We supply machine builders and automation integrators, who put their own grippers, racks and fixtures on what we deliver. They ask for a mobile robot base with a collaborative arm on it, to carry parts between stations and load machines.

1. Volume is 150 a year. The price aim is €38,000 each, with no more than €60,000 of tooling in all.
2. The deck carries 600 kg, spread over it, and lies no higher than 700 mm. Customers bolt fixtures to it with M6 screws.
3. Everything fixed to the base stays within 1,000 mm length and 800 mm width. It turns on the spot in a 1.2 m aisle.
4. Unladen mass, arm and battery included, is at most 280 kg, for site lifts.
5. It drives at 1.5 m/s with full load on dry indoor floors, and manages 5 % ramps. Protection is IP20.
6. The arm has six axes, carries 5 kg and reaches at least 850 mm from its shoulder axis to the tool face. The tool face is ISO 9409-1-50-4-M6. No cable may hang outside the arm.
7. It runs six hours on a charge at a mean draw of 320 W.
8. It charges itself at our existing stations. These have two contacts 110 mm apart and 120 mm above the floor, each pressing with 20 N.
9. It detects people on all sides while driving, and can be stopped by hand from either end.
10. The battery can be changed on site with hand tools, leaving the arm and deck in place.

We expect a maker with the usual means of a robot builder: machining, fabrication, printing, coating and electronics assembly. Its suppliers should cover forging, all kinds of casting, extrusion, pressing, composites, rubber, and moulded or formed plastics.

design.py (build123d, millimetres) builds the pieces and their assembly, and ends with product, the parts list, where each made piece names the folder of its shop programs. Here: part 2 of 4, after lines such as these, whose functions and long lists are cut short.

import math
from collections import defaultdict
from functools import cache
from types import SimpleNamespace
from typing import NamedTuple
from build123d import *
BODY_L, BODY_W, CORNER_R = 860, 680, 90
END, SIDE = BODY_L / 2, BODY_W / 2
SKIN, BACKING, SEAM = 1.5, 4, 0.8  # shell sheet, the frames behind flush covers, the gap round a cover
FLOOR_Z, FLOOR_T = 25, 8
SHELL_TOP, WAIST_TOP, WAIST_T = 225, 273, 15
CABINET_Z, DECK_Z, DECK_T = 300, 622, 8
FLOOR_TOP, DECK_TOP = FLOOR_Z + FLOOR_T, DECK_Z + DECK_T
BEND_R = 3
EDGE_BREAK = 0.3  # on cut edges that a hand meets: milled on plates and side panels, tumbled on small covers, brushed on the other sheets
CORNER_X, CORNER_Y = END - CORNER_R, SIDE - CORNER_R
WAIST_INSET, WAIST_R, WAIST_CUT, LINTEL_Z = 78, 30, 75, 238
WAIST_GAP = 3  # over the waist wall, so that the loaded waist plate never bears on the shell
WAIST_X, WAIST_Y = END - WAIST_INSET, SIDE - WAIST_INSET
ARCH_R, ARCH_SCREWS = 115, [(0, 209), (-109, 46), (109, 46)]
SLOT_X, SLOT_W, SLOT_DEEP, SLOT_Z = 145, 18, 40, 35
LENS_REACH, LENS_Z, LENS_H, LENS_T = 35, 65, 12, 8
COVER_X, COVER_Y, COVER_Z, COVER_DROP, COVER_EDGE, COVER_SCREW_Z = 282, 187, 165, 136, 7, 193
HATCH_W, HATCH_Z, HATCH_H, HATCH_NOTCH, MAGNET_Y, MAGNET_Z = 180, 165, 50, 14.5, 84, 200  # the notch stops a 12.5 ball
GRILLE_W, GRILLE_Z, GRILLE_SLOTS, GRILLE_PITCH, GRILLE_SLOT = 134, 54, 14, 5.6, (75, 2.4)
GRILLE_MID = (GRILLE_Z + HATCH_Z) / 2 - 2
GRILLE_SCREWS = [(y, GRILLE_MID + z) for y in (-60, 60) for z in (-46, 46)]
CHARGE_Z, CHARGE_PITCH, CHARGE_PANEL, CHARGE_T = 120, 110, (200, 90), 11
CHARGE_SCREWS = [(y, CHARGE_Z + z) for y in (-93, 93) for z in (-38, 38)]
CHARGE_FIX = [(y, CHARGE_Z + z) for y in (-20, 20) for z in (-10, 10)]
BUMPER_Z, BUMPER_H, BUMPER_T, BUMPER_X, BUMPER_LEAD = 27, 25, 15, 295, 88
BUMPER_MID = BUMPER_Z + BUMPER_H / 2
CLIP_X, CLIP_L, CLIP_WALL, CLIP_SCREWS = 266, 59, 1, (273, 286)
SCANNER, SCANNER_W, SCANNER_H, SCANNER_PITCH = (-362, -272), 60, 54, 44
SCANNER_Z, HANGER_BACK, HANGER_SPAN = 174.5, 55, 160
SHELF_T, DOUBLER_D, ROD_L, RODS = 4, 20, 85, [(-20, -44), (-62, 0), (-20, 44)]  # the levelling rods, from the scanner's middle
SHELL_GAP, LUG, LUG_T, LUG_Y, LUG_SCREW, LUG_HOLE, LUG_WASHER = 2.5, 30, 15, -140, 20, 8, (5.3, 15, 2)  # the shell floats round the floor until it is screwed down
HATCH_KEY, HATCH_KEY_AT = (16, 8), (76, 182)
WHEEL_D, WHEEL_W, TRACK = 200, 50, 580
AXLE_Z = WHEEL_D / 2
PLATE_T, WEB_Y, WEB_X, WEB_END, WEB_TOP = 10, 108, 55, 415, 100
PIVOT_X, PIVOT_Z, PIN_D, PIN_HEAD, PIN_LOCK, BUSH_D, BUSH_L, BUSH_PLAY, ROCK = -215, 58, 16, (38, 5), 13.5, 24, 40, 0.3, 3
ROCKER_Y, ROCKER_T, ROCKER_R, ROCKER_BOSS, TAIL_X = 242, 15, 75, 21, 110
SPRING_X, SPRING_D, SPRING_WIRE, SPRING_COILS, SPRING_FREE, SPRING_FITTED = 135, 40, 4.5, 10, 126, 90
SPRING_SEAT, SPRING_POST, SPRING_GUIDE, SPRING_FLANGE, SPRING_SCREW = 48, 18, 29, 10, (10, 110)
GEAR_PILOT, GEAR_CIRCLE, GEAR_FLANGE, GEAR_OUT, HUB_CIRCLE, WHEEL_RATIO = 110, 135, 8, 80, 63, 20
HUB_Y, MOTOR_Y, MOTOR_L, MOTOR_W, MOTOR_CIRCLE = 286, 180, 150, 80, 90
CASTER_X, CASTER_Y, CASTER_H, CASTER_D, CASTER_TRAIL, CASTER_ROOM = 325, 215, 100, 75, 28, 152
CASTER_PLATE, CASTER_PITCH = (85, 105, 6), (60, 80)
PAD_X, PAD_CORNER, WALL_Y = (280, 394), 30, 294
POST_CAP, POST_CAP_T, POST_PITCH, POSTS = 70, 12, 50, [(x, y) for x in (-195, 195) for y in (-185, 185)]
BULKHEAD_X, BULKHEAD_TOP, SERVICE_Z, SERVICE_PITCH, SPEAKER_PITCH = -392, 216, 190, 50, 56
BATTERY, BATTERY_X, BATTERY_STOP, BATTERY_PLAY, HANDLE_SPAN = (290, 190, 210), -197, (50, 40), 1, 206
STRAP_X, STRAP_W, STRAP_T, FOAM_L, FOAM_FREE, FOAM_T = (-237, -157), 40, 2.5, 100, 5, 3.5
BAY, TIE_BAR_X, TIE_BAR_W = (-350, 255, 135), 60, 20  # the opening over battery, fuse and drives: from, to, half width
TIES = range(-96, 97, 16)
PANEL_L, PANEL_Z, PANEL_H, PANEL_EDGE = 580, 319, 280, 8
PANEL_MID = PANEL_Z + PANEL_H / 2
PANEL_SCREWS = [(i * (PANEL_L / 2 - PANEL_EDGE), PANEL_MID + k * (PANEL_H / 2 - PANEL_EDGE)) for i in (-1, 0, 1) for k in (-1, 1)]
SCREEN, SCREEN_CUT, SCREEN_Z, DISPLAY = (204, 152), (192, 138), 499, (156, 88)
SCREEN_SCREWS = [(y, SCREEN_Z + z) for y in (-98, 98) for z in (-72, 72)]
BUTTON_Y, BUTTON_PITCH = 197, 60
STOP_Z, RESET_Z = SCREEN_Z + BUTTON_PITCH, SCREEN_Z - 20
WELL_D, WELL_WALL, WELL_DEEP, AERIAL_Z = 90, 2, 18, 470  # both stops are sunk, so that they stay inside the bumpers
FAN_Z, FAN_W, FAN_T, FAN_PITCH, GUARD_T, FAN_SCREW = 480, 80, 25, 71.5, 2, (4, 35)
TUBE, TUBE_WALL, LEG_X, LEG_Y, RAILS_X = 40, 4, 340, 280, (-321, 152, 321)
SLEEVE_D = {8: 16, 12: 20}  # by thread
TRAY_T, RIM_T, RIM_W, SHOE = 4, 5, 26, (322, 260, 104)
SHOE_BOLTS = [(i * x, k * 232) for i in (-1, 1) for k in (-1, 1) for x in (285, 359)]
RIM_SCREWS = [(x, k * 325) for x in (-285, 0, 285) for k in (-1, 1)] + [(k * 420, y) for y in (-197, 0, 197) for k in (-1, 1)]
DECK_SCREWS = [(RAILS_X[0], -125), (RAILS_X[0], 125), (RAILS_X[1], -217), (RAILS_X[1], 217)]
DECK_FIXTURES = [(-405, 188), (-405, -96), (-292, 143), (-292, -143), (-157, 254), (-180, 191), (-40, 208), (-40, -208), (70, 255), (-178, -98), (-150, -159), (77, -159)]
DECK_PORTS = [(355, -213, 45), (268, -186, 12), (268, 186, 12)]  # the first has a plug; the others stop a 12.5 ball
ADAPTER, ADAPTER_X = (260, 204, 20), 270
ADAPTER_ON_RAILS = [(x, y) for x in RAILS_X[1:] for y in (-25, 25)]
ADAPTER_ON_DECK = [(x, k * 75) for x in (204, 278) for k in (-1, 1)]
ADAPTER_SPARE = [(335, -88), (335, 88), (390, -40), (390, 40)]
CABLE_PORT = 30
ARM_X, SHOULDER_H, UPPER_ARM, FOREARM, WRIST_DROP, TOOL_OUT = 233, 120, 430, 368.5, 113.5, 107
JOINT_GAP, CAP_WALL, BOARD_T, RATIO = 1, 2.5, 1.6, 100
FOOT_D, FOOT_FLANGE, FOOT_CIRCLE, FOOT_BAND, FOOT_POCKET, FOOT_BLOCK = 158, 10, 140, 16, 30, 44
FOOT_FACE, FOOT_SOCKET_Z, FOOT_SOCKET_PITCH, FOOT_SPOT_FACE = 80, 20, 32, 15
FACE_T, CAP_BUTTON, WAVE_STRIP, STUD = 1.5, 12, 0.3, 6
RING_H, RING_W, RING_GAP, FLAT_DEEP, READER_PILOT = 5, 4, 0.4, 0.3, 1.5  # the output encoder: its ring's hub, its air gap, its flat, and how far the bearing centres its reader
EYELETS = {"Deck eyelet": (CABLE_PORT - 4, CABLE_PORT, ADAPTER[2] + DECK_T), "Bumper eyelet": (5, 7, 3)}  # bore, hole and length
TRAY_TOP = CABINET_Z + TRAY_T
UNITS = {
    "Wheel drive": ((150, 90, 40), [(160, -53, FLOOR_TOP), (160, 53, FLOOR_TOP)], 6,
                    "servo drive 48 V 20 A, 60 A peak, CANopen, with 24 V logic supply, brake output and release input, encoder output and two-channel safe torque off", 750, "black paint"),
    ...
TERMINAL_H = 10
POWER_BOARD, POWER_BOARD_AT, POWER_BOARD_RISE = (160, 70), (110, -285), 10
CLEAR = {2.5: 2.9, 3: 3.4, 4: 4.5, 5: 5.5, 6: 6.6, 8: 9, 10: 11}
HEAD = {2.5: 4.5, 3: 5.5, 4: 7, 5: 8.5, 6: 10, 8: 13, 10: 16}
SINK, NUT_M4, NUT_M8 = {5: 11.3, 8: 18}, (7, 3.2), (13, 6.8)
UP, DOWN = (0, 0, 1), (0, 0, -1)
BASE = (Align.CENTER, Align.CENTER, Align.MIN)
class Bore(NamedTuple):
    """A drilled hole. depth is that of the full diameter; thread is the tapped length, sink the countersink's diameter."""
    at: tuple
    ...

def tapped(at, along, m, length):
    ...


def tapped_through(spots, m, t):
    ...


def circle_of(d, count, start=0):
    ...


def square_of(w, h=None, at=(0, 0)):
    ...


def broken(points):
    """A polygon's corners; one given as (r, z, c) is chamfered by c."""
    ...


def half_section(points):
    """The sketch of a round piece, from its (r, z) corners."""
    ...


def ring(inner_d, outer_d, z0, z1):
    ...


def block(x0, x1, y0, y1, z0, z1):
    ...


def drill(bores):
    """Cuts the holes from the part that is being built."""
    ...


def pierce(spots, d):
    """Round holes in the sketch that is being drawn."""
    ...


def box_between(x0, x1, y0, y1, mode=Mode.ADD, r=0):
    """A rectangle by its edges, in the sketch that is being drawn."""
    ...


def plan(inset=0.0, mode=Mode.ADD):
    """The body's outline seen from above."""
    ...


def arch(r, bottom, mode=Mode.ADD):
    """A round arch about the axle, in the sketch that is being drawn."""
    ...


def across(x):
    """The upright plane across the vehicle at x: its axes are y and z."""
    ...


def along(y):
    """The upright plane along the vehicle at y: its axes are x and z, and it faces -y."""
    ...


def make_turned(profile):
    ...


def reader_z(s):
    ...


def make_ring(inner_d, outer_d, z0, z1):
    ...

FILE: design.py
def make_wave_spring(s):
    """At its working height, and 0.2 into the ring that it presses."""
    inner, outer, high = s.bearing[2] - 5, s.bearing[2] - 0.4, s.wave_room + 0.2 - WAVE_STRIP
    wave = [(k * (inner + outer) / 32, high * (1 - math.cos(k * math.pi / 4)) / 2) for k in range(-10, 11)]
    with BuildPart() as spring:
        with BuildSketch(Plane.XZ):
            with BuildLine():
                under, upper = Spline(*wave), Spline(*[(x, z + WAVE_STRIP) for x, z in wave])
                Line(under @ 0, upper @ 0)
                Line(under @ 1, upper @ 1)
            make_face()
        extrude(amount=outer, both=True)
        revolve(ring(inner, outer, 0, s.wave_room + 1), Axis.Z, mode=Mode.INTERSECT)
    return spring.part


def make_wave_generator(s):
    return make_ring(s.bearing[1] - 1, s.out_d - 2.2, *s.wave)


def make_motor_ring(s):
    return make_ring(s.bearing[1] - 2, s.bearing[1] + 3, s.back + s.brake[1], s.back + s.brake[1] + s.encoder)


def ring_z(s):
    """The underside of the output encoder's ring."""
    return reader_z(s) - RING_GAP - RING_H


def ring_threads(s):
    return [Bore((s.tube / 2 + RING_W, 0, ring_z(s) + 2), (-1, 0, 0), 2, RING_W + 0.2, RING_W + 0.1)]


def make_output_ring(s):
    """Its set screw bears on the tube's flat, so that it comes off to free the servo board and goes back at the same angle."""
    r, z = s.tube / 2, ring_z(s)
    with BuildPart() as coded:
        revolve(half_section([(r, z, 0.2), (r + RING_W, z), (r + RING_W, z + RING_H - 1), (s.coded_d / 2, z + RING_H - 1), (s.coded_d / 2, z + RING_H), (r, z + RING_H)]), Axis.Z)
        drill(ring_threads(s))
    return coded.part


def make_cap_button():
    return make_turned([(0, -8), (CAP_BUTTON / 2 - 0.05, -8), (CAP_BUTTON / 2 - 0.05, 0), (CAP_BUTTON / 2 + 1, 0), (CAP_BUTTON / 2 + 1, FACE_T, 0.3), (0, FACE_T)])


def make_tool_fitting(socket):
    mouth = [(2.8, 0.6), (2.8, -4), (0, -4)] if socket else [(0, 0.6)]
    return make_turned([(0, -10), (3.97, -10), (3.97, 0.6, 0.4), *mouth])


# ================================================================ Chassis. Flat pieces lie on z = 0.
def unit_screws(name):
    (l, w, _), places = UNITS[name][:2]
    corners = square_of(l + 12, w - 20) if w > 60 else [(-l / 2 - 6, 0), (l / 2 + 6, 0)]
    return [(x + u, y + v) for x, y, _ in places for u, v in corners]


def unit_holes(level):
    return [spot for name, unit in UNITS.items() if unit[1][0][2] == level for spot in unit_screws(name)]


def floor_bores():
    return tapped_through(unit_holes(FLOOR_TOP), 4, FLOOR_T)


def lug_planes():
    """Where the shell's lugs stand on the floor: behind each bumper clip and at both ends. Their y points inward."""
    clip = sum(CLIP_SCREWS) / 2
    return ([Plane((i * clip, k * (SIDE - SKIN), FLOOR_TOP), x_dir=(-k, 0, 0), z_dir=UP) for i in (-1, 1) for k in (-1, 1)]
            + [Plane((i * (END - SKIN), -i * LUG_Y, FLOOR_TOP), x_dir=(0, i, 0), z_dir=UP) for i in (-1, 1)])


def lug_spots():
    return [tuple(plane.from_local_coords((0, LUG_SCREW)))[:2] for plane in lug_planes()]


def make_floor():
    with BuildPart() as floor:
        with BuildSketch() as outline:
            plan(SKIN + SHELL_GAP)
            for k in (-1, 1):
                box_between(-AXLE_Z - 4, AXLE_Z + 4, k * (ROCKER_Y - 4), k * (SIDE + 20), Mode.SUBTRACT, r=8)
            pierce(square_of(2 * CASTER_X, 2 * CASTER_Y), CASTER_ROOM)
            pierce(lug_spots(), LUG_HOLE)
        extrude(outline.sketch, FLOOR_T)
        drill(floor_bores())
    return floor.part


def web_bores():
    return [tapped((-x, WEB_TOP, PLATE_T / 2), (0, -1, 0), 5, 13) for x in STRAP_X]


def make_web():
    with BuildPart() as web:
        with BuildSketch():
            Polygon((WEB_X, FLOOR_TOP), (WEB_END, FLOOR_TOP), (WEB_END, WEB_TOP - 15), (WEB_END - 15, WEB_TOP), (WEB_X + 30, WEB_TOP), (WEB_X, WEB_TOP - 30), align=None)
        extrude(amount=PLATE_T)
        drill(web_bores())
    return web.part


def cheek_bores():
    return [Bore((0, PIVOT_Z, PLATE_T), DOWN, PIN_D, PLATE_T + 1, reamed=True)] + tapped_through([(0, PIVOT_Z + PIN_LOCK)], 5, PLATE_T)


def make_cheek():
    with BuildPart() as cheek:
        with BuildSketch():
            with Locations((0, PIVOT_Z)):
                Circle(24)
            Polygon((-34, FLOOR_TOP), (34, FLOOR_TOP), (24, PIVOT_Z), (-24, PIVOT_Z), align=None)
        extrude(amount=PLATE_T)
        drill(cheek_bores())
    return cheek.part


def lug_bores():
    return tapped_through([(0, LUG_SCREW)], 5, LUG_T) + [tapped((x - sum(CLIP_SCREWS) / 2, 0, BUMPER_MID - FLOOR_TOP), (0, 1, 0), 4, 10) for x in CLIP_SCREWS]


def make_lug():
    """Welded inside the shell. It stands on the floor and is screwed from below."""
    with BuildPart() as lug:
        with BuildSketch():
            box_between(-LUG / 2, LUG / 2, 0, LUG)
        extrude(amount=LUG_T)
        drill(lug_bores())
    return lug.part


def service_spots():
    return [(k * SERVICE_PITCH, SERVICE_Z) for k in (-1, 0, 1)]


def bulkhead_bores():
    return tapped_through(square_of(SPEAKER_PITCH, at=(0, GRILLE_MID)), 4, BACKING)


def make_bulkhead():
    with BuildPart() as bulkhead:
        with BuildSketch():
            box_between(-WEB_Y, WEB_Y, FLOOR_TOP, BULKHEAD_TOP)
            pierce(service_spots(), 22.3)
            pierce([(0, GRILLE_MID)], 50)
        extrude(amount=BACKING)
        drill(bulkhead_bores())
    return bulkhead.part


def rod_spots():
    """The rear scanner's levelling rods; the front one's are the same, turned half round."""
    return [tuple(-scanner_plane().from_local_coords(spot))[:2] for spot in RODS]


def caster_pad_bores():
    return tapped_through(square_of(*CASTER_PITCH, at=(CASTER_X, CASTER_Y)) + rod_spots(), 8, PLATE_T)


def make_caster_pad():
    """Bridges a caster from a web to a wall, and carries a scanner. Drawn for the rear right corner, and turned over for its mirror image."""
    (x0, x1), y0, y1 = PAD_X, WEB_Y + PLATE_T / 2, WALL_Y + PLATE_T - 2
    with BuildPart() as pad:
        with BuildSketch():
            Polygon(*broken([(x0, y0), (x1, y0), (x1, y1, PAD_CORNER), (x0, y1)]), align=None)
        extrude(amount=PLATE_T)
        drill(caster_pad_bores())
    return pad.part


WALL_L = PAD_X[1] - PAD_CORNER - PAD_X[0]


def make_upright(width, high):
    """A plain plate that is welded on the floor."""
    with BuildPart() as plate:
        with BuildSketch():
            box_between(-width / 2, width / 2, FLOOR_TOP, FLOOR_TOP + high)
        extrude(amount=PLATE_T)
    return plate.part


# The spring's pad is both of the rocker's stops: its tip meets the floor when the wheel drops, and its top meets the spring's cap when the wheel rises.
SWING = math.radians(ROCK)
SPRING_Z = PIVOT_Z + PLATE_T + (FLOOR_TOP - PIVOT_Z + (SPRING_X + SPRING_SEAT / 2 - PIVOT_X) * math.sin(SWING)) / math.cos(SWING)
BUMP_Z = PIVOT_Z + (SPRING_Z - PIVOT_Z) / math.cos(SWING) + (SPRING_X + SPRING_GUIDE / 2 - 1 - PIVOT_X) * math.tan(SWING)


def make_spring_pad():
    with BuildPart() as pad:
        with BuildSketch():
            Circle(SPRING_SEAT / 2)
            box_between(ROCKER_R - 3 - SPRING_X, 0, -ROCKER_T / 2 - 5, ROCKER_T / 2 + 5)
            Circle(SPRING_POST / 2 + 3, mode=Mode.SUBTRACT)
        extrude(amount=PLATE_T)
    return pad.part


def spring_post_bores():
    return [tapped((0, 0, BUMP_Z - FLOOR_TOP), DOWN, SPRING_SCREW[0], 37)]


def make_spring_post():
    with BuildPart() as post:
        Cylinder(SPRING_POST / 2, BUMP_Z - FLOOR_TOP, align=BASE)
        drill(spring_post_bores())
    return post.part


def spring_cap_profile():
    """It guides the spring, and its long screw draws it down on to the post; the screw's plain shank ends inside it. Its flange lies on z = 0."""
    bore, end = CLEAR[SPRING_SCREW[0]] / 2, BUMP_Z - SPRING_Z - SPRING_FITTED
    return [(bore, end), (SPRING_GUIDE / 2, end, 1), (SPRING_GUIDE / 2, 0), (SPRING_D / 2 + 2, 0), (SPRING_D / 2 + 2, SPRING_FLANGE, 1), (bore, SPRING_FLANGE)]


def gear_spots():
    return circle_of(GEAR_CIRCLE, 8, 22.5)


def rocker_bores():
    return tapped_through([(x, AXLE_Z + z) for x, z in gear_spots()], 5, ROCKER_T) + [Bore((PIVOT_X, PIVOT_Z, ROCKER_T), DOWN, BUSH_D, ROCKER_T + 1, reamed=True)]


def make_rocker():
    with BuildPart() as rocker:
        with BuildSketch():
            Polygon((PIVOT_X, PIVOT_Z - ROCKER_BOSS + 1), (-50, 52), (50, SPRING_Z), (TAIL_X, SPRING_Z), (TAIL_X, SPRING_Z + 18), (50, 140), (-50, 140), (PIVOT_X, PIVOT_Z + ROCKER_BOSS - 1), align=None)
            with Locations((PIVOT_X, PIVOT_Z)):
                Circle(ROCKER_BOSS)
            with Locations((0, AXLE_Z)):
                Circle(ROCKER_R)
                Circle(GEAR_PILOT / 2, mode=Mode.SUBTRACT)
        extrude(amount=ROCKER_T)
        drill(rocker_bores())
    return rocker.part


def bush_profile():
    """Pressing in closes its bore by 0.05, which leaves 0.05 on the pin. It is greased."""
    bore, seat, collar = PIN_D / 2 + 0.035, BUSH_D / 2 + 0.03, (BUSH_L - ROCKER_T) / 2
    return [(bore, 0, 0.5), (seat, 0, 0.5), (seat, BUSH_L - collar), (seat + 4, BUSH_L - collar), (seat + 4, BUSH_L, 0.5), (bore, BUSH_L, 0.5)]


FORK_W = BUSH_L + 2 * BUSH_PLAY + 2 * PLATE_T


def pin_profile():
    """The head bears on z = 0."""
    r, end, (head, high) = PIN_D / 2 - 0.015, FORK_W + 2, PIN_HEAD
    return [(0, -high), (head / 2, -high, 0.5), (head / 2, 0), (r, 0), (r, end, 1), (0, end)]


def pin_bores():
    """For the screw that keeps the pin in the cheeks and from turning there."""
    return [Bore((0, PIN_LOCK, -PIN_HEAD[1]), UP, CLEAR[5], PIN_HEAD[1] + 0.2)]


def make_pin():
    with BuildPart() as pin:
        revolve(half_section(pin_profile()), Axis.Z)
        drill(pin_bores())
    return pin.part


def post_cap_bores():
    return tapped_through(square_of(POST_PITCH), 8, POST_CAP_T)


def make_post_cap():
    with BuildPart() as cap:
        with BuildSketch():
            RectangleRounded(POST_CAP, POST_CAP, 6)
        extrude(amount=POST_CAP_T)
        drill(post_cap_bores())
    return cap.part


def post_screws():
    return [spot for post in POSTS for spot in square_of(POST_PITCH, at=post)]


def waist_plate_bores():
    return tapped_through(SHOE_BOLTS, 10, WAIST_T) + [Bore((x, y, WAIST_T), DOWN, CLEAR[8], WAIST_T + 0.5, sink=SINK[8]) for x, y in post_screws()]


def make_waist_plate():
    with BuildPart() as plate:
        with BuildSketch():
            plan()
            box_between(*BAY[:2], -BAY[2], BAY[2], Mode.SUBTRACT, r=30)
        extrude(amount=WAIST_T)
        drill(waist_plate_bores())
    return plate.part


def strap_path():
    """The strap's underside as (y, z) corners, from foot to foot."""
    half, top, foot = BATTERY[1] / 2 + BATTERY_PLAY, FLOOR_TOP + BATTERY[2] + FOAM_T, WEB_Y + PLATE_T + 6
    return [(-foot, WEB_TOP), (-half, WEB_TOP), (-half, top), (half, top), (half, WEB_TOP), (foot, WEB_TOP)]


def make_strap():
    under = strap_path()
    over = [(y + math.copysign(STRAP_T, y) * (0 < k < 5), z + STRAP_T) for k, (y, z) in enumerate(under)]
    with BuildPart() as strap:
        with BuildSketch(across(-STRAP_W / 2)):
            with BuildLine():
                a = FilletPolyline(*under, radius=[BEND_R + STRAP_T, BEND_R, BEND_R, BEND_R + STRAP_T])
                b = FilletPolyline(*over, radius=[BEND_R, BEND_R + STRAP_T, BEND_R + STRAP_T, BEND_R])
                Line(under[0], over[0])
                Line(under[-1], over[-1])
            make_face()
        extrude(amount=STRAP_W, dir=(1, 0, 0))
        with Locations(*[(0, k * (WEB_Y + PLATE_T / 2), WEB_TOP) for k in (-1, 1)]):
            Cylinder(CLEAR[5] / 2, STRAP_T, align=BASE, mode=Mode.SUBTRACT)
    return strap.part


# ================================================================ Lower shell. Each half is drawn as the front one.
def wrap(z0, z1, x_end=0, inset=0.0, t=SKIN):
    """The sheet that runs round the front end and back to x_end on both sides. Two are welded and dressed at mid-length"""
    with BuildSketch(Plane.XY.offset(z0)) as band:
        plan(inset)
        plan(inset + t, Mode.SUBTRACT)
        box_between(x_end, END + 50, -SIDE - 50, SIDE + 50, Mode.SUBTRACT)
    return Solid.extrude(band.sketch.face(), (0, 0, z1 - z0))


def scanner_opening(seam=0.0):
    return [block(-END - 1, -COVER_X - seam, -SIDE - 1, -COVER_Y - seam, COVER_Z + seam, SHELL_TOP + 1),
            block(-END - 1, -CORNER_X + 4 - seam, -SIDE - 1, -CORNER_Y + 4 - seam, COVER_DROP + seam, COVER_Z + 1)]


def make_lower_skin(front):
    with BuildPart() as skin:
        add(wrap(FLOOR_Z, SHELL_TOP))
        add(scanner_opening(), mode=Mode.SUBTRACT)
        add([block(-END - 1, LENS_REACH - CORNER_X, k * (CORNER_Y - LENS_REACH), k * (SIDE + 1), LENS_Z - 0.2, LENS_Z + LENS_H + 0.2) for k in (-1, 1)], mode=Mode.SUBTRACT)
        add(block(-SLOT_X - SLOT_W / 2, -SLOT_X + SLOT_W / 2, -SIDE, SKIN - SIDE, SLOT_Z, SHELL_TOP), mode=Mode.SUBTRACT)
        with BuildSketch(along(0)):
            arch(ARCH_R, FLOOR_Z)
            with Locations(*[(-x, BUMPER_MID) for x in CLIP_SCREWS]):
                Circle(CLEAR[4] / 2)
        extrude(amount=SIDE, both=True, mode=Mode.SUBTRACT)
        with BuildSketch(across(-END)):
            if front:
                box_between(-HATCH_W / 2, HATCH_W / 2, HATCH_Z, HATCH_Z + HATCH_H)
                box_between(-GRILLE_W / 2, GRILLE_W / 2, GRILLE_Z, HATCH_Z + 10, r=6)
            else:
                with Locations((0, CHARGE_Z)):
                    RectangleRounded(*CHARGE_PANEL, 6)
            with Locations((BUMPER_LEAD, BUMPER_MID)):  # for the bumper's lead
                Circle(EYELETS["Bumper eyelet"][1] / 2)
        extrude(amount=SKIN, mode=Mode.SUBTRACT)
    return skin.part


def cover_screws():
    """Place and outward direction of the scanner cover's two screws."""
    return [((-END, -COVER_Y - COVER_EDGE, COVER_SCREW_Z), (-1, 0, 0)), ((-COVER_X - COVER_EDGE, -SIDE, COVER_SCREW_Z), (0, -1, 0))]


def make_scanner_cover():
    with BuildPart() as cover:
        add(wrap(COVER_DROP, SHELL_TOP))
        add(Solid.fuse(*scanner_opening(SEAM)), mode=Mode.INTERSECT)
        add([Solid.make_cylinder(CLEAR[3] / 2, SKIN, Plane(at, z_dir=-Vector(way))) for at, way in cover_screws()], mode=Mode.SUBTRACT)
    return cover.part


def tab_bores():
    return tapped_through([(0, 0)], 3, BACKING)


def make_tab():
    with BuildPart() as tab:
        with BuildSketch():
            box_between(-7, COVER_EDGE + 14, -15, 15, r=2)
        extrude(amount=BACKING)
        drill(tab_bores())
    return tab.part


def scanner_plane(z=0):
    """Its x points out of the corner."""
    return Plane((*SCANNER, z), x_dir=(-1, -1, 0), z_dir=UP)


def hanger_spots():
    return [tuple(scanner_plane().from_local_coords((-HANGER_BACK, k * HANGER_SPAN / 2)))[:2] for k in (-1, 1)]


def make_doubler():
    """Takes a screw beside a scanner, or in its place an eye by which the shell is lowered.."""
    with BuildPart() as doubler:
        Cylinder(DOUBLER_D / 2, BACKING, align=BASE)
        drill(tapped_through([(0, 0)], 4, BACKING))
    return doubler.part


def make_shell_top():
    """Covers one side and one end, from scanner to scanner."""
    with BuildPart() as top:
        with BuildSketch() as outline:
            plan(SKIN)
            RectangleRounded(2 * WAIST_X - 12, 2 * WAIST_Y - 12, WAIST_R - 6, mode=Mode.SUBTRACT)
            with Locations(*[Location((k * SCANNER[0], k * SCANNER[1]), 45) for k in (-1, 1)]):
                Rectangle(200, WAIST_CUT * math.sqrt(2), mode=Mode.SUBTRACT)
            box_between(-SLOT_X - SLOT_W / 2, -SLOT_X + SLOT_W / 2, -SIDE, SLOT_DEEP - SIDE, Mode.SUBTRACT)
            pierce([(k * x, k * y) for x, y in hanger_spots() for k in (-1, 1)], CLEAR[4])
        extrude(outline.faces().sort_by(Axis.Y)[0], SKIN, dir=UP)
    return top.part


def make_waist_wall():
    with BuildPart() as wall:
        with BuildSketch():
            RectangleRounded(2 * WAIST_X, 2 * WAIST_Y, WAIST_R)
            RectangleRounded(2 * WAIST_X - 2 * SKIN, 2 * WAIST_Y - 2 * SKIN, WAIST_R - SKIN, mode=Mode.SUBTRACT)
            box_between(WAIST_CUT - WAIST_X, END, -SIDE, WAIST_Y - WAIST_CUT, Mode.INTERSECT)
        extrude(amount=WAIST_TOP - WAIST_GAP - SHELL_TOP)
    return wall.part


def make_lintel():
    with BuildPart() as lintel:
        with BuildSketch():
            half = (WAIST_CUT - SKIN) / math.sqrt(2)
            box_between(-half, half, LINTEL_Z, WAIST_TOP - WAIST_GAP)
        extrude(amount=SKIN)
    return lintel.part


def make_slot_channel():
    with BuildPart() as channel:
        with BuildSketch():
            box_between(-SLOT_W / 2 - SKIN, SLOT_W / 2 + SKIN, 0, SLOT_DEEP)
            box_between(-SLOT_W / 2, SLOT_W / 2, SKIN, SLOT_DEEP, Mode.SUBTRACT)
        extrude(amount=SHELL_TOP - SKIN - SLOT_Z)
    return channel.part


def make_wheel_cover():
    with BuildPart() as cover:
        with BuildSketch():
            arch(ARCH_R - SEAM, FLOOR_Z)
            pierce(ARCH_SCREWS, CLEAR[3])
        extrude(amount=SKIN)
    return cover.part


def make_arch_frame():
    with BuildPart() as frame:
        with BuildSketch():
            arch(ARCH_R + 7, SLOT_Z)
            arch(ARCH_R - 12, SLOT_Z, Mode.SUBTRACT)
        extrude(amount=BACKING)
        drill(tapped_through(ARCH_SCREWS, 3, BACKING))
    return frame.part


def make_hatch():
    with BuildPart() as hatch:
        with BuildSketch():
            box_between(SEAM - HATCH_W / 2, HATCH_W / 2 - SEAM, HATCH_Z + SEAM, HATCH_Z + HATCH_H - SEAM)
            pierce([(-HATCH_W / 2, HATCH_Z)], 2 * HATCH_NOTCH)
        extrude(amount=SKIN)
    return hatch.part


def make_hatch_key():
    """Enters a keyway in the frame, so that the hatch seats only with its notch over the finger's room.."""
    with BuildPart() as key:
        with BuildSketch(), Locations(HATCH_KEY_AT):
            RectangleRounded(*HATCH_KEY, 2)
        extrude(amount=BACKING)
    return key.part


def make_grille():
    with BuildPart() as grille:
        with BuildSketch():
            box_between(SEAM - GRILLE_W / 2, GRILLE_W / 2 - SEAM, GRILLE_Z + SEAM, HATCH_Z - SEAM, r=6 - SEAM)
            with Locations((0, GRILLE_MID)), GridLocations(0, GRILLE_PITCH, 1, GRILLE_SLOTS):
                SlotOverall(*GRILLE_SLOT, mode=Mode.SUBTRACT)
            pierce(GRILLE_SCREWS, CLEAR[3])
        extrude(amount=SKIN)
    return grille.part


def make_front_frame():
    with BuildPart() as frame:
        with BuildSketch():
            box_between(-HATCH_W / 2 - 12, HATCH_W / 2 + 12, HATCH_Z - 12, HATCH_Z + HATCH_H + 6, r=4)
            box_between(-GRILLE_W / 2 - 10, GRILLE_W / 2 + 10, GRILLE_Z - 6, HATCH_Z, r=4)
            box_between(-76, 76, HATCH_Z + 6, HATCH_Z + HATCH_H - 6, Mode.SUBTRACT, r=4)
            box_between(-HATCH_W / 2, -66, HATCH_Z, HATCH_Z + HATCH_NOTCH + 2, Mode.SUBTRACT)
            with Locations(HATCH_KEY_AT):
                Rectangle(HATCH_KEY[0] + 3, HATCH_KEY[1] + 3, mode=Mode.SUBTRACT)
            box_between(-48, 48, GRILLE_MID - 44, GRILLE_MID + 44, Mode.SUBTRACT, r=6)
            pierce([(k * MAGNET_Y, MAGNET_Z) for k in (-1, 1)], 6.2)
        extrude(amount=BACKING)
        drill(tapped_through(GRILLE_SCREWS, 3, BACKING))
    return frame.part


def make_charge_panel():
    with BuildPart() as panel:
        with BuildSketch():
            with Locations((0, CHARGE_Z)):
                RectangleRounded(CHARGE_PANEL[0] - 2 * SEAM, CHARGE_PANEL[1] - 2 * SEAM, 6 - SEAM)
            pierce(CHARGE_SCREWS, CLEAR[3])
            pierce(CHARGE_FIX, CLEAR[4])
            pierce([(k * CHARGE_PITCH / 2, CHARGE_Z) for k in (-1, 1)], 20)
        extrude(amount=SKIN)
    return panel.part


def make_frame(size, mid, lap, ledge, screws, m):
    """The frame that is welded behind an opening and carries its flush cover."""
    with BuildPart() as frame:
        with BuildSketch(), Locations((0, mid)):
            RectangleRounded(size[0] + 2 * lap, size[1] + 2 * lap, 6)
            RectangleRounded(size[0] - 2 * ledge, size[1] - 2 * ledge, 6, mode=Mode.SUBTRACT)
        extrude(amount=BACKING)
        drill(tapped_through(screws, m, BACKING))
    return frame.part


def make_charge_frame():
    return make_frame(CHARGE_PANEL, CHARGE_Z, 6, 14, CHARGE_SCREWS, 3)


def corner_band(r0, r1, reach):
    """A strip round a corner, about the corner's centre, running on by reach along both sides."""
    c = math.sqrt(0.5)
    edges = [Edge.make_three_point_arc((r, 0), (r * c, r * c), (0, r)) for r in (r0, r1)]
    for turn in (lambda r, s: (r, s), lambda r, s: (s, r)):
        edges += Wire.make_polygon([turn(r0, 0), turn(r0, -reach), turn(r1, -reach), turn(r1, 0)], close=False).edges()
    return Face(Wire(edges))


def make_lens():
    """Its ends are bevelled, so that it goes into its slot from inside."""
    r, reach = CORNER_R, LENS_REACH - 0.2
    with BuildPart() as lens:
        with BuildSketch():
            add([corner_band(r - LENS_T, r - SKIN, reach + 6), corner_band(r - SKIN, r, reach - SKIN)])
            Polygon((r - SKIN, -reach), (r, SKIN - reach), (r - SKIN, SKIN - reach), align=None)
            Polygon((-reach, r - SKIN), (SKIN - reach, r - SKIN), (SKIN - reach, r), align=None)
        extrude(amount=LENS_H)
    return lens.part


def make_clip():
    """The hood over a bumper's end, with its screw tab; z points away from the skin."""
    hood, half = BUMPER_X - CLIP_X, BUMPER_H / 2
    with BuildPart() as clip:
        add(block(hood - 2, CLIP_L, -half - CLIP_WALL, half + CLIP_WALL, 0, BUMPER_T + CLIP_WALL))
        fillet(clip.edges().filter_by(Axis.X).group_by(Axis.Z)[-1], 4 + CLIP_WALL)
        with BuildSketch():
            box_between(0, hood + 3, -half - CLIP_WALL, half + CLIP_WALL, r=3)
            pierce([(x - CLIP_X, 0) for x in CLIP_SCREWS], CLEAR[4])
        extrude(amount=2)
        with BuildSketch(across(hood)):
            box_between(-half, half, -10, BUMPER_T, r=4)
        extrude(amount=CLIP_L, mode=Mode.SUBTRACT)
    return clip.part


def make_shelf():
    """Carries a scanner, and is levelled by the nuts on three rods.."""
    with BuildPart() as shelf:
        with BuildSketch():
            RectangleRounded(SCANNER_W, SCANNER_W, 4)
            Polygon(*RODS[::-1], (0, 0), align=None)
            for a, b in zip(RODS, RODS[1:]):
                SlotCenterPoint(((a[0] + b[0]) / 2, (a[1] + b[1]) / 2), a, 20)
            pierce(RODS, CLEAR[8])
            pierce(square_of(SCANNER_PITCH), CLEAR[4])
        extrude(amount=SHELF_T)
    return shelf.part


# ================================================================ Cabinet and deck
def panel_holes(front):
    """The round holes in the cabinet's end wall, as (y, z, diameter)."""
    if not front:  # the stop's well, the release switch, the aerial and the fan
        return [(BUTTON_Y, STOP_Z, WELL_D - 2 * WELL_WALL), (-BUTTON_Y, STOP_Z, 22.3), (-BUTTON_Y, AERIAL_Z, 19.3)] + [(y, z, CLEAR[4]) for y, z in square_of(FAN_PITCH, at=(0, FAN_Z))]
    return ([(BUTTON_Y, STOP_Z, WELL_D - 2 * WELL_WALL), (BUTTON_Y, RESET_Z, 19.3)] + [(-BUTTON_Y, SCREEN_Z + k * BUTTON_PITCH, 22.3) for k in (-1, 0, 1)] + [(y, z, CLEAR[3]) for y, z in SCREEN_SCREWS])


def make_cabinet_skin(front):
    with BuildPart() as skin:
        add(wrap(CABINET_Z, DECK_Z))
        add(block(-PANEL_L / 2, 1, -SIDE, SIDE, PANEL_Z, PANEL_Z + PANEL_H), mode=Mode.SUBTRACT)
        with BuildSketch(across(-END)):
            for y, z, d in panel_holes(front):
                with Locations((y, z)):
                    Circle(d / 2)
            if front:
                with Locations((0, SCREEN_Z)):
                    RectangleRounded(*SCREEN_CUT, 6)
            else:  # the fan's outlet
                with Locations((0, FAN_Z)), GridLocations(0, 7, 1, 9):
                    SlotOverall(58, 4)
        extrude(amount=SKIN, mode=Mode.SUBTRACT)
    return skin.part


def make_well_floor():
    return make_ring(22.3, WELL_D, 0, SKIN)


def make_side_panel():
    with BuildPart() as panel:
        with BuildSketch():
            with Locations((0, PANEL_MID)):
                RectangleRounded(PANEL_L - 2 * SEAM, PANEL_H - 2 * SEAM, 1)
            pierce(PANEL_SCREWS, CLEAR[4])
        extrude(amount=SKIN)
    return panel.part


def make_panel_frame():
    return make_frame((PANEL_L, PANEL_H), PANEL_MID, 8, 16, PANEL_SCREWS, 4)


def power_board_holes(at=(0, 0)):
    return square_of(POWER_BOARD[0] - 10, POWER_BOARD[1] - 10, at)


def tray_bores():
    return tapped_through(unit_holes(TRAY_TOP), 4, TRAY_T) + tapped_through(power_board_holes(POWER_BOARD_AT), 3, TRAY_T)


def make_tray():
    """The cabinet's floor. The battery is lifted through its front opening and taken out at a side panel."""
    with BuildPart() as tray:
        with BuildSketch():
            plan(SKIN)
            for end, k in zip(BAY, (-1, 1)):
                box_between(end, TIE_BAR_X + k * TIE_BAR_W / 2, -BAY[2], BAY[2], Mode.SUBTRACT, r=30)
            pierce([(TIE_BAR_X, y) for y in TIES], 5)  # for the harness's cable ties
            pierce(SHOE_BOLTS, CLEAR[10])
        extrude(amount=TRAY_T)
        drill(tray_bores())
    return tray.part


def make_shoe():
    """Stands between waist plate and cabinet, under a leg.."""
    with BuildPart() as shoe:
        with BuildSketch():
            RectangleRounded(SHOE[2], SHOE[2], 10)
            pierce([(x - SHOE[0], y - SHOE[1]) for x, y in SHOE_BOLTS if x > 0 and y > 0], CLEAR[10])
        extrude(amount=CABINET_Z - WAIST_TOP - WAIST_T)
    return shoe.part


def make_rim():
    """The flange inside the cabinet's top edge.."""
    with BuildPart() as rim:
        with BuildSketch():
            plan(SKIN)
            plan(RIM_W, Mode.SUBTRACT)
        extrude(amount=RIM_T)
        drill(tapped_through(RIM_SCREWS, 5, RIM_T))
    return rim.part


CROSS_RAILS = dict(zip(("Front rail", "Middle rail", "Rear rail"), RAILS_X))
FRAME_TUBES = {  # length, and the holes along x as (z from its middle, the thread of its sleeve or 0 for a vent)
    "Post": (WAIST_TOP - POST_CAP_T - FLOOR_TOP, [(0, 0)]),
    "Leg": (DECK_Z - TUBE - TRAY_TOP, [(0, 0)]),
    "Long rail": (2 * LEG_X + TUBE, [(-LEG_X, 12), (LEG_X, 12)]),
    **{name: (2 * LEG_Y - TUBE, [(y, 8) for x, y in DECK_SCREWS + ADAPTER_ON_RAILS if x == at]) for name, at in CROSS_RAILS.items()},
}


def frame_tube_bores(name):
    return [Bore((TUBE / 2, 0, z), (-1, 0, 0), *((SLEEVE_D[m], TUBE + 1) if m else (5, TUBE_WALL + 1))) for z, m in FRAME_TUBES[name][1]]


def sleeve_bores(m):
    return [tapped((0, 0, TUBE), DOWN, m, 22)]


def make_sleeve(m):
    """Welded through both walls of a rail, for the deck's screws or a lifting eye.."""
    with BuildPart() as sleeve:
        Cylinder(SLEEVE_D[m] / 2, TUBE, align=BASE)
        drill(sleeve_bores(m))
    return sleeve.part


def make_frame_tube(name):
    with BuildPart() as tube:
        with BuildSketch():
            RectangleRounded(TUBE, TUBE, TUBE_WALL + 1)
            RectangleRounded(TUBE - 2 * TUBE_WALL, TUBE - 2 * TUBE_WALL, 1, mode=Mode.SUBTRACT)
        extrude(amount=FRAME_TUBES[name][0] / 2, both=True)
        drill(frame_tube_bores(name))
    return tube.part

def deck_bores():
    return ([Bore((x, y, DECK_T), DOWN, CLEAR[m], DECK_T + 0.5, sink=SINK[m]) for spots, m in ((RIM_SCREWS, 5), (DECK_SCREWS, 8)) for x, y in spots]
            + [bore._replace(sink=bore.d + 2 * EDGE_BREAK) for bore in tapped_through(DECK_FIXTURES, 6, DECK_T)] + tapped_through(ADAPTER_ON_DECK, 8, DECK_T))


def make_deck():
    with BuildPart() as deck:
        with BuildSketch():
            plan()
            pierce(square_of(2 * LEG_X, 2 * LEG_Y), 14)  # over the threads for lifting eyes
            pierce(ADAPTER_ON_RAILS, CLEAR[8])
            for x, y, d in DECK_PORTS + [(ARM_X, 0, CABLE_PORT + 2)]:
                pierce([(x, y)], d)
        extrude(amount=DECK_T)
        drill(deck_bores())
    return deck.part


ADAPTER_CORNER, ADAPTER_BORE, ADAPTER_SINK = 2, 15, 8.5


def adapter_bores():
    """Through holes under the counterbores, the foot's threads, spare threads, and dowel holes."""
    t = ADAPTER[2]
    return ([Bore((x - ADAPTER_X, y, t), DOWN, CLEAR[8], t + 0.5) for x, y in ADAPTER_ON_RAILS + ADAPTER_ON_DECK],
            tapped_through([(ARM_X - ADAPTER_X + x, y) for x, y in circle_of(FOOT_CIRCLE, 4, 45)], 8, t), tapped_through([(x - ADAPTER_X, y) for x, y in ADAPTER_SPARE], 6, t),
            [Bore((ARM_X - ADAPTER_X, k * FOOT_CIRCLE / 2, t), DOWN, 6, 10, reamed=True) for k in (-1, 1)])


def make_adapter():
    with BuildPart() as adapter:
        Box(*ADAPTER, align=BASE)
        chamfer(adapter.edges().filter_by(Axis.Z), ADAPTER_CORNER)
        with Locations((ARM_X - ADAPTER_X, 0)):
            Cylinder(CABLE_PORT / 2, ADAPTER[2], align=BASE, mode=Mode.SUBTRACT)
        with Locations(*[(x - ADAPTER_X, y, ADAPTER[2] - ADAPTER_SINK) for x, y in ADAPTER_ON_RAILS + ADAPTER_ON_DECK]):
            Cylinder(ADAPTER_BORE / 2, ADAPTER_SINK, align=BASE, mode=Mode.SUBTRACT)
        drill(sum(adapter_bores(), []))
    return adapter.part


def make_power_board():
    with BuildPart() as board:
        with BuildSketch():
            Rectangle(*POWER_BOARD)
            pierce(power_board_holes(), 3.2)
        extrude(amount=BOARD_T)
    return board.part


# ================================================================ Bought parts
SOCKET_KEY = {2.5: 2, 3: 2.5, 4: 3, 5: 4, 6: 5, 8: 6, 10: 8}


@cache
def make_screw(standard, m, length):
    r, tip = m / 2, [(0, -length), (m / 2, -length, min(0.12 * m, 0.6))]
    head, top, key = {"ISO4762": ([(r, 0), (HEAD[m] / 2, 0), (HEAD[m] / 2, m, m / 12)], m, SOCKET_KEY[m]),
                      "ISO7380": ([(r, 0), (0.95 * m, 0), (0.95 * m, 0.08 * m), (0.86 * m, 0.22 * m), (0.66 * m, 0.42 * m), (0.39 * m, 0.55 * m)], 0.55 * m, 0.62 * m),
                      "ISO10642": ([(r, -0.62 * m), (1.12 * m, 0)], 0, 0.62 * m)}[standard]
    with BuildPart() as screw:
        revolve(half_section([*tip, *head, (0, top)]), Axis.Z)
        with BuildSketch(Plane.XY.offset(top)):
            RegularPolygon(key / 2, 6, major_radius=False)
        extrude(amount=-0.4 * m, mode=Mode.SUBTRACT)
    return screw.part


def make_set_screw(m, length):
    return make_turned([(0, -length), (m / 2, -length, 0.12 * m), (m / 2, 0), (m / 4, 0), (m / 4, -0.6 * m), (0, -0.6 * m)])


def make_eyelet(bore, d, length):
    """A flanged bush that lines a cable's hole of diameter d. Its flange lies on z = 0."""
    return make_turned([(bore / 2, -length), (d / 2 - 0.03, -length, 0.3), (d / 2 - 0.03, 0), (d / 2 + 1.5, 0), (d / 2 + 1.5, 1), (bore / 2, 1, 0.6)])


def make_port_plug():
    """Closes the deck's large port until cables need it. Its flange lies on z = 0."""
    r = DECK_PORTS[0][2] / 2
    return make_turned([(0, -2), (r - 3, -2), (r - 3, 1 - DECK_T), (r, 1 - DECK_T, 0.5), (r, 0), (r + 2.5, 0), (r + 2.5, 1.5, 0.6), (0, 1.5)])


def make_dowel(d, length):
    return make_turned([(0, 0), (d / 2, 0, d / 10), (d / 2, length, d / 10), (0, length)])


def make_nut(m, flats, high):
    with BuildPart() as nut:
        with BuildSketch():
            RegularPolygon(flats / 2, 6, major_radius=False)
            Circle(m / 2, mode=Mode.SUBTRACT)
        extrude(amount=high)
    return nut.part


def make_rod():
    return make_turned([(0, -ROD_L), (4, -ROD_L, 0.6), (4, 0), (0, 0)])


def make_foam():
    """At its free thickness; the strap squeezes it."""
    with BuildPart() as foam:
        Box(STRAP_W, FOAM_L, FOAM_FREE, align=BASE)
    return foam.part


# ---------------------------------------------------------------- Wheel drives and casters. In a drive, z is the distance from the vehicle's middle.
GEAR_SEAT = ROCKER_Y + ROCKER_T


def motor_threads():
    return [tapped((x, y, MOTOR_Y), UP, 6, 14) for x, y in circle_of(MOTOR_CIRCLE, 4, 45)]


def hub_threads():
    return [tapped((x, y, HUB_Y), DOWN, 6, 12) for x, y in circle_of(HUB_CIRCLE, 8)]


def make_wheel_gear_case():
    with BuildPart() as case:
        with BuildSketch(Plane.XY.offset(MOTOR_Y)):
            RectangleRounded(MOTOR_W, MOTOR_W, 10)
        extrude(amount=25)
        revolve(half_section([(0, MOTOR_Y + 25), (50, MOTOR_Y + 25, 2), (50, ROCKER_Y), (GEAR_PILOT / 2 - 0.03, ROCKER_Y, 1), (GEAR_PILOT / 2 - 0.03, GEAR_SEAT), (GEAR_CIRCLE / 2 + 5, GEAR_SEAT),
                              (GEAR_CIRCLE / 2 + 5, GEAR_SEAT + GEAR_FLANGE), (55, GEAR_SEAT + GEAR_FLANGE), (55, HUB_Y - 6, 1), (0, HUB_Y - 6)]), Axis.Z)
        revolve(half_section([(0, MOTOR_Y), (35, MOTOR_Y), (35, MOTOR_Y + 4), (20.1, MOTOR_Y + 4), (20.1, 234), (46.1, 234), (46.1, HUB_Y - 13.9), (GEAR_OUT / 2 + 0.1, HUB_Y - 13.9),
                              (GEAR_OUT / 2 + 0.1, HUB_Y), (0, HUB_Y)]), Axis.Z, mode=Mode.SUBTRACT)
        with Locations(*[(x, y, GEAR_SEAT) for x, y in gear_spots()]):
            Cylinder(CLEAR[5] / 2, GEAR_FLANGE, align=BASE, mode=Mode.SUBTRACT)
        drill(motor_threads())
    return case.part


def make_wheel_gear_output():
    with BuildPart() as output:
        revolve(half_section([(0, 234.1), (46, 234.1), (46, HUB_Y - 14), (GEAR_OUT / 2 - 0.02, HUB_Y - 14), (GEAR_OUT / 2 - 0.02, HUB_Y, 0.5), (0, HUB_Y)]), Axis.Z)
        drill(hub_threads())
    return output.part


def make_wheel_gear_input():
    """The hub and sun, bored for a keyed 19 k6 shaft."""
    with BuildPart() as hub:
        revolve(half_section([(9.5, MOTOR_Y + 6), (20, MOTOR_Y + 6), (20, 233.6), (0, 233.6), (0, MOTOR_Y + 38), (9.5, MOTOR_Y + 38)]), Axis.Z)
        add(block(0, 12.3, -3, 3, MOTOR_Y + 6, MOTOR_Y + 38), mode=Mode.SUBTRACT)
    return hub.part


def motor_plug(k):
    return (0, MOTOR_W / 2 + 14, MOTOR_Y - MOTOR_L + 20 + 40 * k)


def make_wheel_motor():
    tail = MOTOR_Y - MOTOR_L
    with BuildPart() as motor:
        with BuildSketch(Plane.XY.offset(tail)):
            RectangleRounded(MOTOR_W, MOTOR_W, 10)
        extrude(amount=MOTOR_L)
        with BuildSketch(Plane.XY.offset(tail)), Locations(*square_of(MOTOR_W)):
            RectangleRounded(28, 28, 5)
        extrude(amount=MOTOR_L - 8, mode=Mode.SUBTRACT)
        revolve(ring(0, 69.96, MOTOR_Y, MOTOR_Y + 3), Axis.Z)
        add([block(-10, 10, MOTOR_W / 2, y, z - 10, z + 10) for _, y, z in map(motor_plug, (0, 1))])
        revolve(half_section([(0, tail + 30), (22.1, tail + 30), (22.1, MOTOR_Y - 12), (9.6, MOTOR_Y - 12), (9.6, MOTOR_Y + 3), (0, MOTOR_Y + 3)]), Axis.Z, mode=Mode.SUBTRACT)
        with Locations(*[(x, y, MOTOR_Y - 8) for x, y in circle_of(MOTOR_CIRCLE, 4, 45)]):
            Cylinder(CLEAR[6] / 2, 8, align=BASE, mode=Mode.SUBTRACT)
    return motor.part


def make_wheel_motor_shaft():
    tail = MOTOR_Y - MOTOR_L
    with BuildPart() as shaft:
        revolve(half_section([(0, tail + 30.1), (22, tail + 30.1), (22, MOTOR_Y - 12.1), (9.505, MOTOR_Y - 12.1), (9.505, MOTOR_Y + 35, 0.5), (0, MOTOR_Y + 35)]), Axis.Z)
        add(block(0, 12, -2.98, 2.98, MOTOR_Y + 8, MOTOR_Y + 32))
    return shaft.part


def make_wheel_hub():
    z0, z1, rim = (TRACK - WHEEL_W) / 2, (TRACK + WHEEL_W) / 2, AXLE_Z - 15
    with BuildPart() as hub:
        revolve(half_section([(15, HUB_Y), (GEAR_OUT / 2, HUB_Y), (GEAR_OUT / 2, HUB_Y - 3, 0.5), (rim - 7, HUB_Y - 3), (rim - 6, z0), (rim, z0), (rim, z1), (rim - 6, z1), (rim - 7, HUB_Y + 10), (15, HUB_Y + 10)]), Axis.Z)
        with Locations(*[(x, y, HUB_Y) for x, y in circle_of(HUB_CIRCLE, 8)]):
            Cylinder(CLEAR[6] / 2, 10, align=BASE, mode=Mode.SUBTRACT)
    return hub.part


def make_tyre():
    z0, z1 = (TRACK - WHEEL_W) / 2, (TRACK + WHEEL_W) / 2
    return make_turned([(AXLE_Z - 15, z0), (AXLE_Z, z0, 3), (AXLE_Z, z1, 3), (AXLE_Z - 15, z1)])


def make_caster_plate():
    l, w, t = CASTER_PLATE
    with BuildPart() as plate:
        with BuildSketch(Plane.XY.offset(CASTER_H - t)):
            RectangleRounded(l, w, 8)
            pierce(square_of(*CASTER_PITCH), CLEAR[8])
        extrude(amount=t)
        revolve(half_section([(0, CASTER_H - 19), (24, CASTER_H - 19), (24, CASTER_H - 14), (18, CASTER_H - 14), (18, CASTER_H - t), (0, CASTER_H - t)]), Axis.Z)
    return plate.part


def make_caster_fork():
    """The swivel head and the blade between the two wheels."""
    with BuildPart() as fork:
        revolve(half_section([(0, CASTER_H - 23), (30, CASTER_H - 23), (30, CASTER_H - 8.1), (18.05, CASTER_H - 8.1), (18.05, CASTER_H - 13.95), (24.05, CASTER_H - 13.95), (24.05, CASTER_H - 19.05),
                              (0, CASTER_H - 19.05)]), Axis.Z)
        with BuildSketch(along(0)):
            Polygon((-24, CASTER_H - 22), (CASTER_TRAIL - 12, CASTER_D / 2 - 10), (CASTER_TRAIL + 15, CASTER_D / 2), (26, CASTER_H - 22), align=None)
            with Locations((CASTER_TRAIL, CASTER_D / 2)):
                Circle(16)
                Circle(7.55, mode=Mode.SUBTRACT)
        extrude(amount=6.9, both=True)
    return fork.part


def make_caster_wheels():
    r = CASTER_D / 2
    half = [(7.5, 7), (14, 7), (14, 8), (r, 8, 2), (r, 30, 2), (r - 9, 30), (r - 10, 27), (12, 27), (12, 30), (0, 30)]
    return make_turned([(x, -z, *c) for x, z, *c in half[::-1]] + half)


# ---------------------------------------------------------------- Electrical parts
def terminal_x(name, k):
    (l, _, _), _, count = UNITS[name][:3]
    return (k - (count - 1) / 2) * min(l / count, 26)


def make_unit(name):
    """A boxed unit on a mounting flange, with a row of plugs or terminals on top.."""
    (l, w, h), places, count = UNITS[name][:3]
    with BuildPart() as unit:
        with BuildSketch():
            RectangleRounded(l + 24, w, 3)
            pierce([(x - places[0][0], y - places[0][1]) for x, y in unit_screws(name)[:4 if w > 60 else 2]], CLEAR[4])
        extrude(amount=2)
        Box(l, w, h, align=BASE)
        if w > 60:  # cooling ribs
            add([block(5 - l / 2, l / 2 - 5, k * y, k * (y + 3), h - 4, h) for k in (-1, 1) for y in range(16, int(w / 2) - 5, 7)], mode=Mode.SUBTRACT)
        with Locations(*[(terminal_x(name, k), 0, h) for k in range(count)]):
            Box(min(l / count, 26) - 2, 16, TERMINAL_H, align=BASE)
    return unit.part


def battery_terminal(k):
    """In the row on the battery's rear face, which stands above the wheel motors."""
    return (BATTERY[0] / 2 + 14, (k - 2.5) * 28, BATTERY[2] - 30)


def make_battery():
    l, w, h = BATTERY
    with BuildPart() as battery:
        Box(l, w, h, align=BASE)
        with BuildSketch(Plane.XY.offset(h)), GridLocations(HANDLE_SPAN, 0, 2, 1):  # a sunk handle at each end
            RectangleRounded(66, 120, 10)
        extrude(amount=-45, mode=Mode.SUBTRACT)
        with BuildSketch(along(0)), Locations((0, h - 9)), GridLocations(HANDLE_SPAN, 0, 2, 1):
            Circle(7)
        extrude(amount=w / 2 - 10, both=True)
        add([Solid.make_cylinder(9, 14, Plane((l / 2, y, z), z_dir=(1, 0, 0))) for _, y, z in map(battery_terminal, range(6))])
    return battery.part


def scanner_threads():
    return [tapped((x, y, 0), UP, 4, 8) for x, y in square_of(SCANNER_PITCH)]


def make_scanner():
    with BuildPart() as scanner:
        with BuildSketch():
            RectangleRounded(SCANNER_W, SCANNER_W, 4)
        extrude(amount=SCANNER_H)
        fillet(scanner.edges().group_by(Axis.Z)[-1], 3)
        add(Solid.make_cylinder(7, 12, Plane((-SCANNER_W / 2, 0, 28), z_dir=(-1, 0, 0))))  # the plug
        drill(scanner_threads())
    return scanner.part


def make_scanner_head():
    return make_turned([(0, SCANNER_H), (20, SCANNER_H), (21.5, SCANNER_H + 36, 2), (0, SCANNER_H + 36)])


def make_bumper():
    with BuildPart() as bumper:
        add(wrap(BUMPER_Z, BUMPER_Z + BUMPER_H, -BUMPER_X, -BUMPER_T, BUMPER_T))
        outer = [e for e in bumper.edges() if abs((e @ 0).Z - (e @ 1).Z) < 0.01 and max(-(e @ 0.5).X - END, abs((e @ 0.5).Y) - SIDE) > BUMPER_T - 0.1
                 or e.geom_type == GeomType.CIRCLE and e.radius > CORNER_R + 1]
        fillet(outer, 4)
        add(wrap(BUMPER_MID - 5.5, BUMPER_MID + 5.5, 0, -4, 4), mode=Mode.SUBTRACT)  # the channel in its back
    return bumper.part


def make_led_strip():
    with BuildPart() as strip:
        extrude(corner_band(CORNER_R - LENS_T - 2, CORNER_R - LENS_T, LENS_REACH), 10, dir=UP)
    return strip.part


def screen_threads():
    return [Bore((y, z - SCREEN_Z, 0), UP, 3, 5, 5) for y, z in SCREEN_SCREWS]


def make_screen():
    """On the panel's face at z = 0, with its case behind."""
    with BuildPart() as screen:
        with BuildSketch():
            RectangleRounded(*SCREEN, 3)
        extrude(amount=6)
        chamfer(screen.edges().group_by(Axis.Z)[-1], 1)
        with BuildSketch():
            RectangleRounded(SCREEN_CUT[0] - 1, SCREEN_CUT[1] - 1, 6)
        extrude(amount=-30)
        add(block(-DISPLAY[0] / 2, DISPLAY[0] / 2, -DISPLAY[1] / 2, DISPLAY[1] / 2, 4, 6), mode=Mode.SUBTRACT)
        with Locations(*[b.at for b in screen_threads()]):
            Cylinder(1.5, 5, align=BASE, mode=Mode.SUBTRACT)
    return screen.part


def make_display():
    with BuildPart() as display:
        with Locations((0, 0, 4)):
            Box(*DISPLAY, 1.5, align=BASE)
    return display.part


def make_panel_part(d, head, high, deep):
    """A button or socket for a round panel hole: bezel above z = 0, threaded barrel and terminals below."""
    return make_turned([(0, -deep), (d / 2 - 3, -deep), (d / 2 - 3, -16), (d / 2, -16), (d / 2, 0), (head / 2, 0), (head / 2, high, 0.8), (head / 2 - 2.5, high), (head / 2 - 2.5, high - 0.4),
                        (head / 2 - 3, high - 0.4), (head / 2 - 3, high), (0, high)])


def make_stop_button():
    return make_turned([(0, -40), (9, -40), (9, -16), (11, -16), (11, 0), (15, 0), (15, 11), (17, 11), (17.5, 14), (17.5, 20), (19.5, 21), (19.5, 30, 3), (12, 31), (11.5, 30.3), (0, 31)])


def make_main_switch():
    with BuildPart() as switch:
        add(make_panel_part(22, 30, 8, 36))
        add(block(-4, 4, -13, 13, 7, 22))
    return switch.part


def make_aerial():
    """A puck on a threaded stud, through which its lead passes."""
    return make_turned([(0, -16), (9.5, -16), (9.5, 0), (25, 0), (24, 13, 4), (0, 13)])


def make_ring_nut(d):
    with BuildPart() as nut:
        with BuildSketch():
            RegularPolygon(d / 2 + 2.5, 6, major_radius=False)
            Circle(d / 2, mode=Mode.SUBTRACT)
        extrude(amount=4)
    return nut.part


def make_speaker():
    with BuildPart() as speaker:
        with BuildSketch():
            RectangleRounded(SPEAKER_PITCH + 10, SPEAKER_PITCH + 10, 5)
            pierce(square_of(SPEAKER_PITCH), CLEAR[4])
        extrude(amount=3)
        revolve(half_section([(0, -22), (18, -22), (18, -8), (24, 0), (31, 0), (31, 7), (28, 7), (9, 1), (0, 3)]), Axis.Z)
    return speaker.part


def make_fan():
    """A standard 80 mm frame with plain holes: four screws pass through wall, fan and guard into nuts."""
    with BuildPart() as fan:
        with BuildSketch():
            RectangleRounded(FAN_W, FAN_W, 4)
            Circle(FAN_W / 2 - 2, mode=Mode.SUBTRACT)
            Circle(16)
            with PolarLocations(27, 7):
                Rectangle(25, 5, rotation=20)
            pierce(square_of(FAN_PITCH), CLEAR[4])
        extrude(amount=FAN_T)
    return fan.part


def make_fan_guard():
    with BuildPart() as guard:
        with BuildSketch():
            RectangleRounded(FAN_W, FAN_W, 4)
            for r in range(FAN_W // 2 - 2, 10, -7):
                Circle(r, mode=Mode.SUBTRACT)
                Circle(r - 5)
            with PolarLocations(0, 2, 45, 180):
                Rectangle(FAN_W, 2)
            pierce(square_of(FAN_PITCH), CLEAR[4])
        extrude(amount=GUARD_T)
    return guard.part


def charge_threads():
    return [Bore((y, z - CHARGE_Z, 0), UP, 4, 9.5, 9.5) for y, z in CHARGE_FIX]


def make_charge_block():
    with BuildPart() as charger:
        with BuildSketch():
            RectangleRounded(CHARGE_PITCH + 60, 44, 10)
        extrude(amount=CHARGE_T)
        with Locations(*[(k * CHARGE_PITCH / 2, 0, -6) for k in (-1, 1)]):
            Cylinder(9, 6, align=BASE)
            Cylinder(4, CHARGE_T + 6, align=BASE, mode=Mode.SUBTRACT)
        with Locations(*[b.at for b in charge_threads()]):
            Cylinder(2, charge_threads()[0].depth, align=BASE, mode=Mode.SUBTRACT)
    return charger.part


def make_charge_contact():
    with BuildPart() as contact:
        with BuildSketch(Plane.XY.offset(CHARGE_T)):
            RectangleRounded(44, 28, 3)
        extrude(amount=3)
        revolve(ring(0, 8, -14, CHARGE_T), Axis.Z)
    return contact.part


def make_foot_socket():
    """A square bulkhead socket with its locking lever, on a flange at z = 0."""
    with BuildPart() as socket:
        with BuildSketch():
            RectangleRounded(40, 28, 3)
            pierce([(k * FOOT_SOCKET_PITCH / 2, 0) for k in (-1, 1)], CLEAR[3])
        extrude(amount=3)
        with BuildSketch():
            RectangleRounded(24, 25, 3)
        extrude(amount=24)
        with BuildSketch(Plane.XY.offset(18)):
            RectangleRounded(19, 20, 2)
        extrude(amount=6, mode=Mode.SUBTRACT)
        with Locations((0, 0, 18)), GridLocations(6, 6, 3, 3):
            Cylinder(1, 5, align=BASE)
        with BuildSketch(across(0)):
            Polygon((5, 9), (17, 20), (17, 27), (14, 27), (14, 22), (-5, 17), (-5, 9), align=None)
        extrude(amount=13, both=True)
        add(block(-12, 12, -10, 14, 18.01, 30), mode=Mode.SUBTRACT)
        revolve(ring(0, 15, -30, 0), Axis.Z)
    return socket.part


# ================================================================ Where each copy lies, what it moves with, and the order of assembly
PLACES, BODIES, JOINS, JOINTS, COUPLES, DRIVES, STOPS, SPRINGS = defaultdict(list), defaultdict(list, chassis=[]), [], [], [], [], [], []
X, Y, Z = Vector(1, 0, 0), Vector(0, 1, 0), Vector(0, 0, 1)
HALVES = (Rot(0, 0, 0), Rot(0, 0, 180))  # the shell is the same when turned half round
SCREW_NAMES = {"ISO4762": "Cap screw", "ISO7380": "Button screw", "ISO10642": "Countersunk screw"}
SCREWS = {}


def xyz(v):
    return [round(c, 4) + 0.0 for c in Vector(v)]


def put(piece, place, body="chassis"):
    """Lays down one more copy of a piece and gives its name."""
    PLACES[piece].append(place.location if isinstance(place, Plane) else place)
    BODIES[body].append(f"{piece}-{len(PLACES[piece])}")
    return BODIES[body][-1]


def step(copies, way=None, travel=0):
    return {"put": [copies] if isinstance(copies, str) else list(copies), **({"from": xyz(way), "travel": travel} if way else {})}


def group(name, steps, way=None, travel=0):
    return [{"group": name, "steps": steps}, step("@" + name, way, travel)]


def join(how, copy, *others):
    JOINS.extend([copy, other, how] for other in others)
    return copy


def screws(standard, m, length, spots, way, body="chassis"):
    """The step that drives screws at the spots, from that way. All but those of caps and covers are set with medium thread locker."""
    name = f"{SCREW_NAMES[standard]} M{m}x{length}"
    SCREWS[name] = (standard, m, length)
    return step([put(name, Plane(Vector(spot), z_dir=way), body) for spot in spots], way, length + 4)


def on(plane, spots, z=0):
    return [plane.from_local_coords((*spot, z)[:3]) for spot in spots]


def hinge(name, fixed, moving, at, axis, **more):
    JOINTS.append({"name": name, "type": "hinge", "on": fixed, "moves": moving, "at": xyz(at), "axis": xyz(axis), **more})


def facing(at, way):
    """A plane on an upright wall, with its y upward and its z the given way."""
    return Plane(Vector(at), x_dir=Z.cross(Vector(way)), z_dir=way)


def panel_part(piece, nut, at, way, wall):
    """A button or socket from the front, and its ring nut from behind."""
    return [step(put(piece, facing(at, way)), way, 45), step(put(nut, facing(Vector(at) - way * (wall + 4), way)), -way, 40)]


def through_panel(fitting, at):
    """Turns a step into one that comes in, and goes out for service, at the side panel nearer to the place."""
    return {"put": fitting["put"], "path": [[0, 0, 100], [-at[0], 0, 0], [0, math.copysign(SIDE + 90, at[1]) - at[1], 0]]}
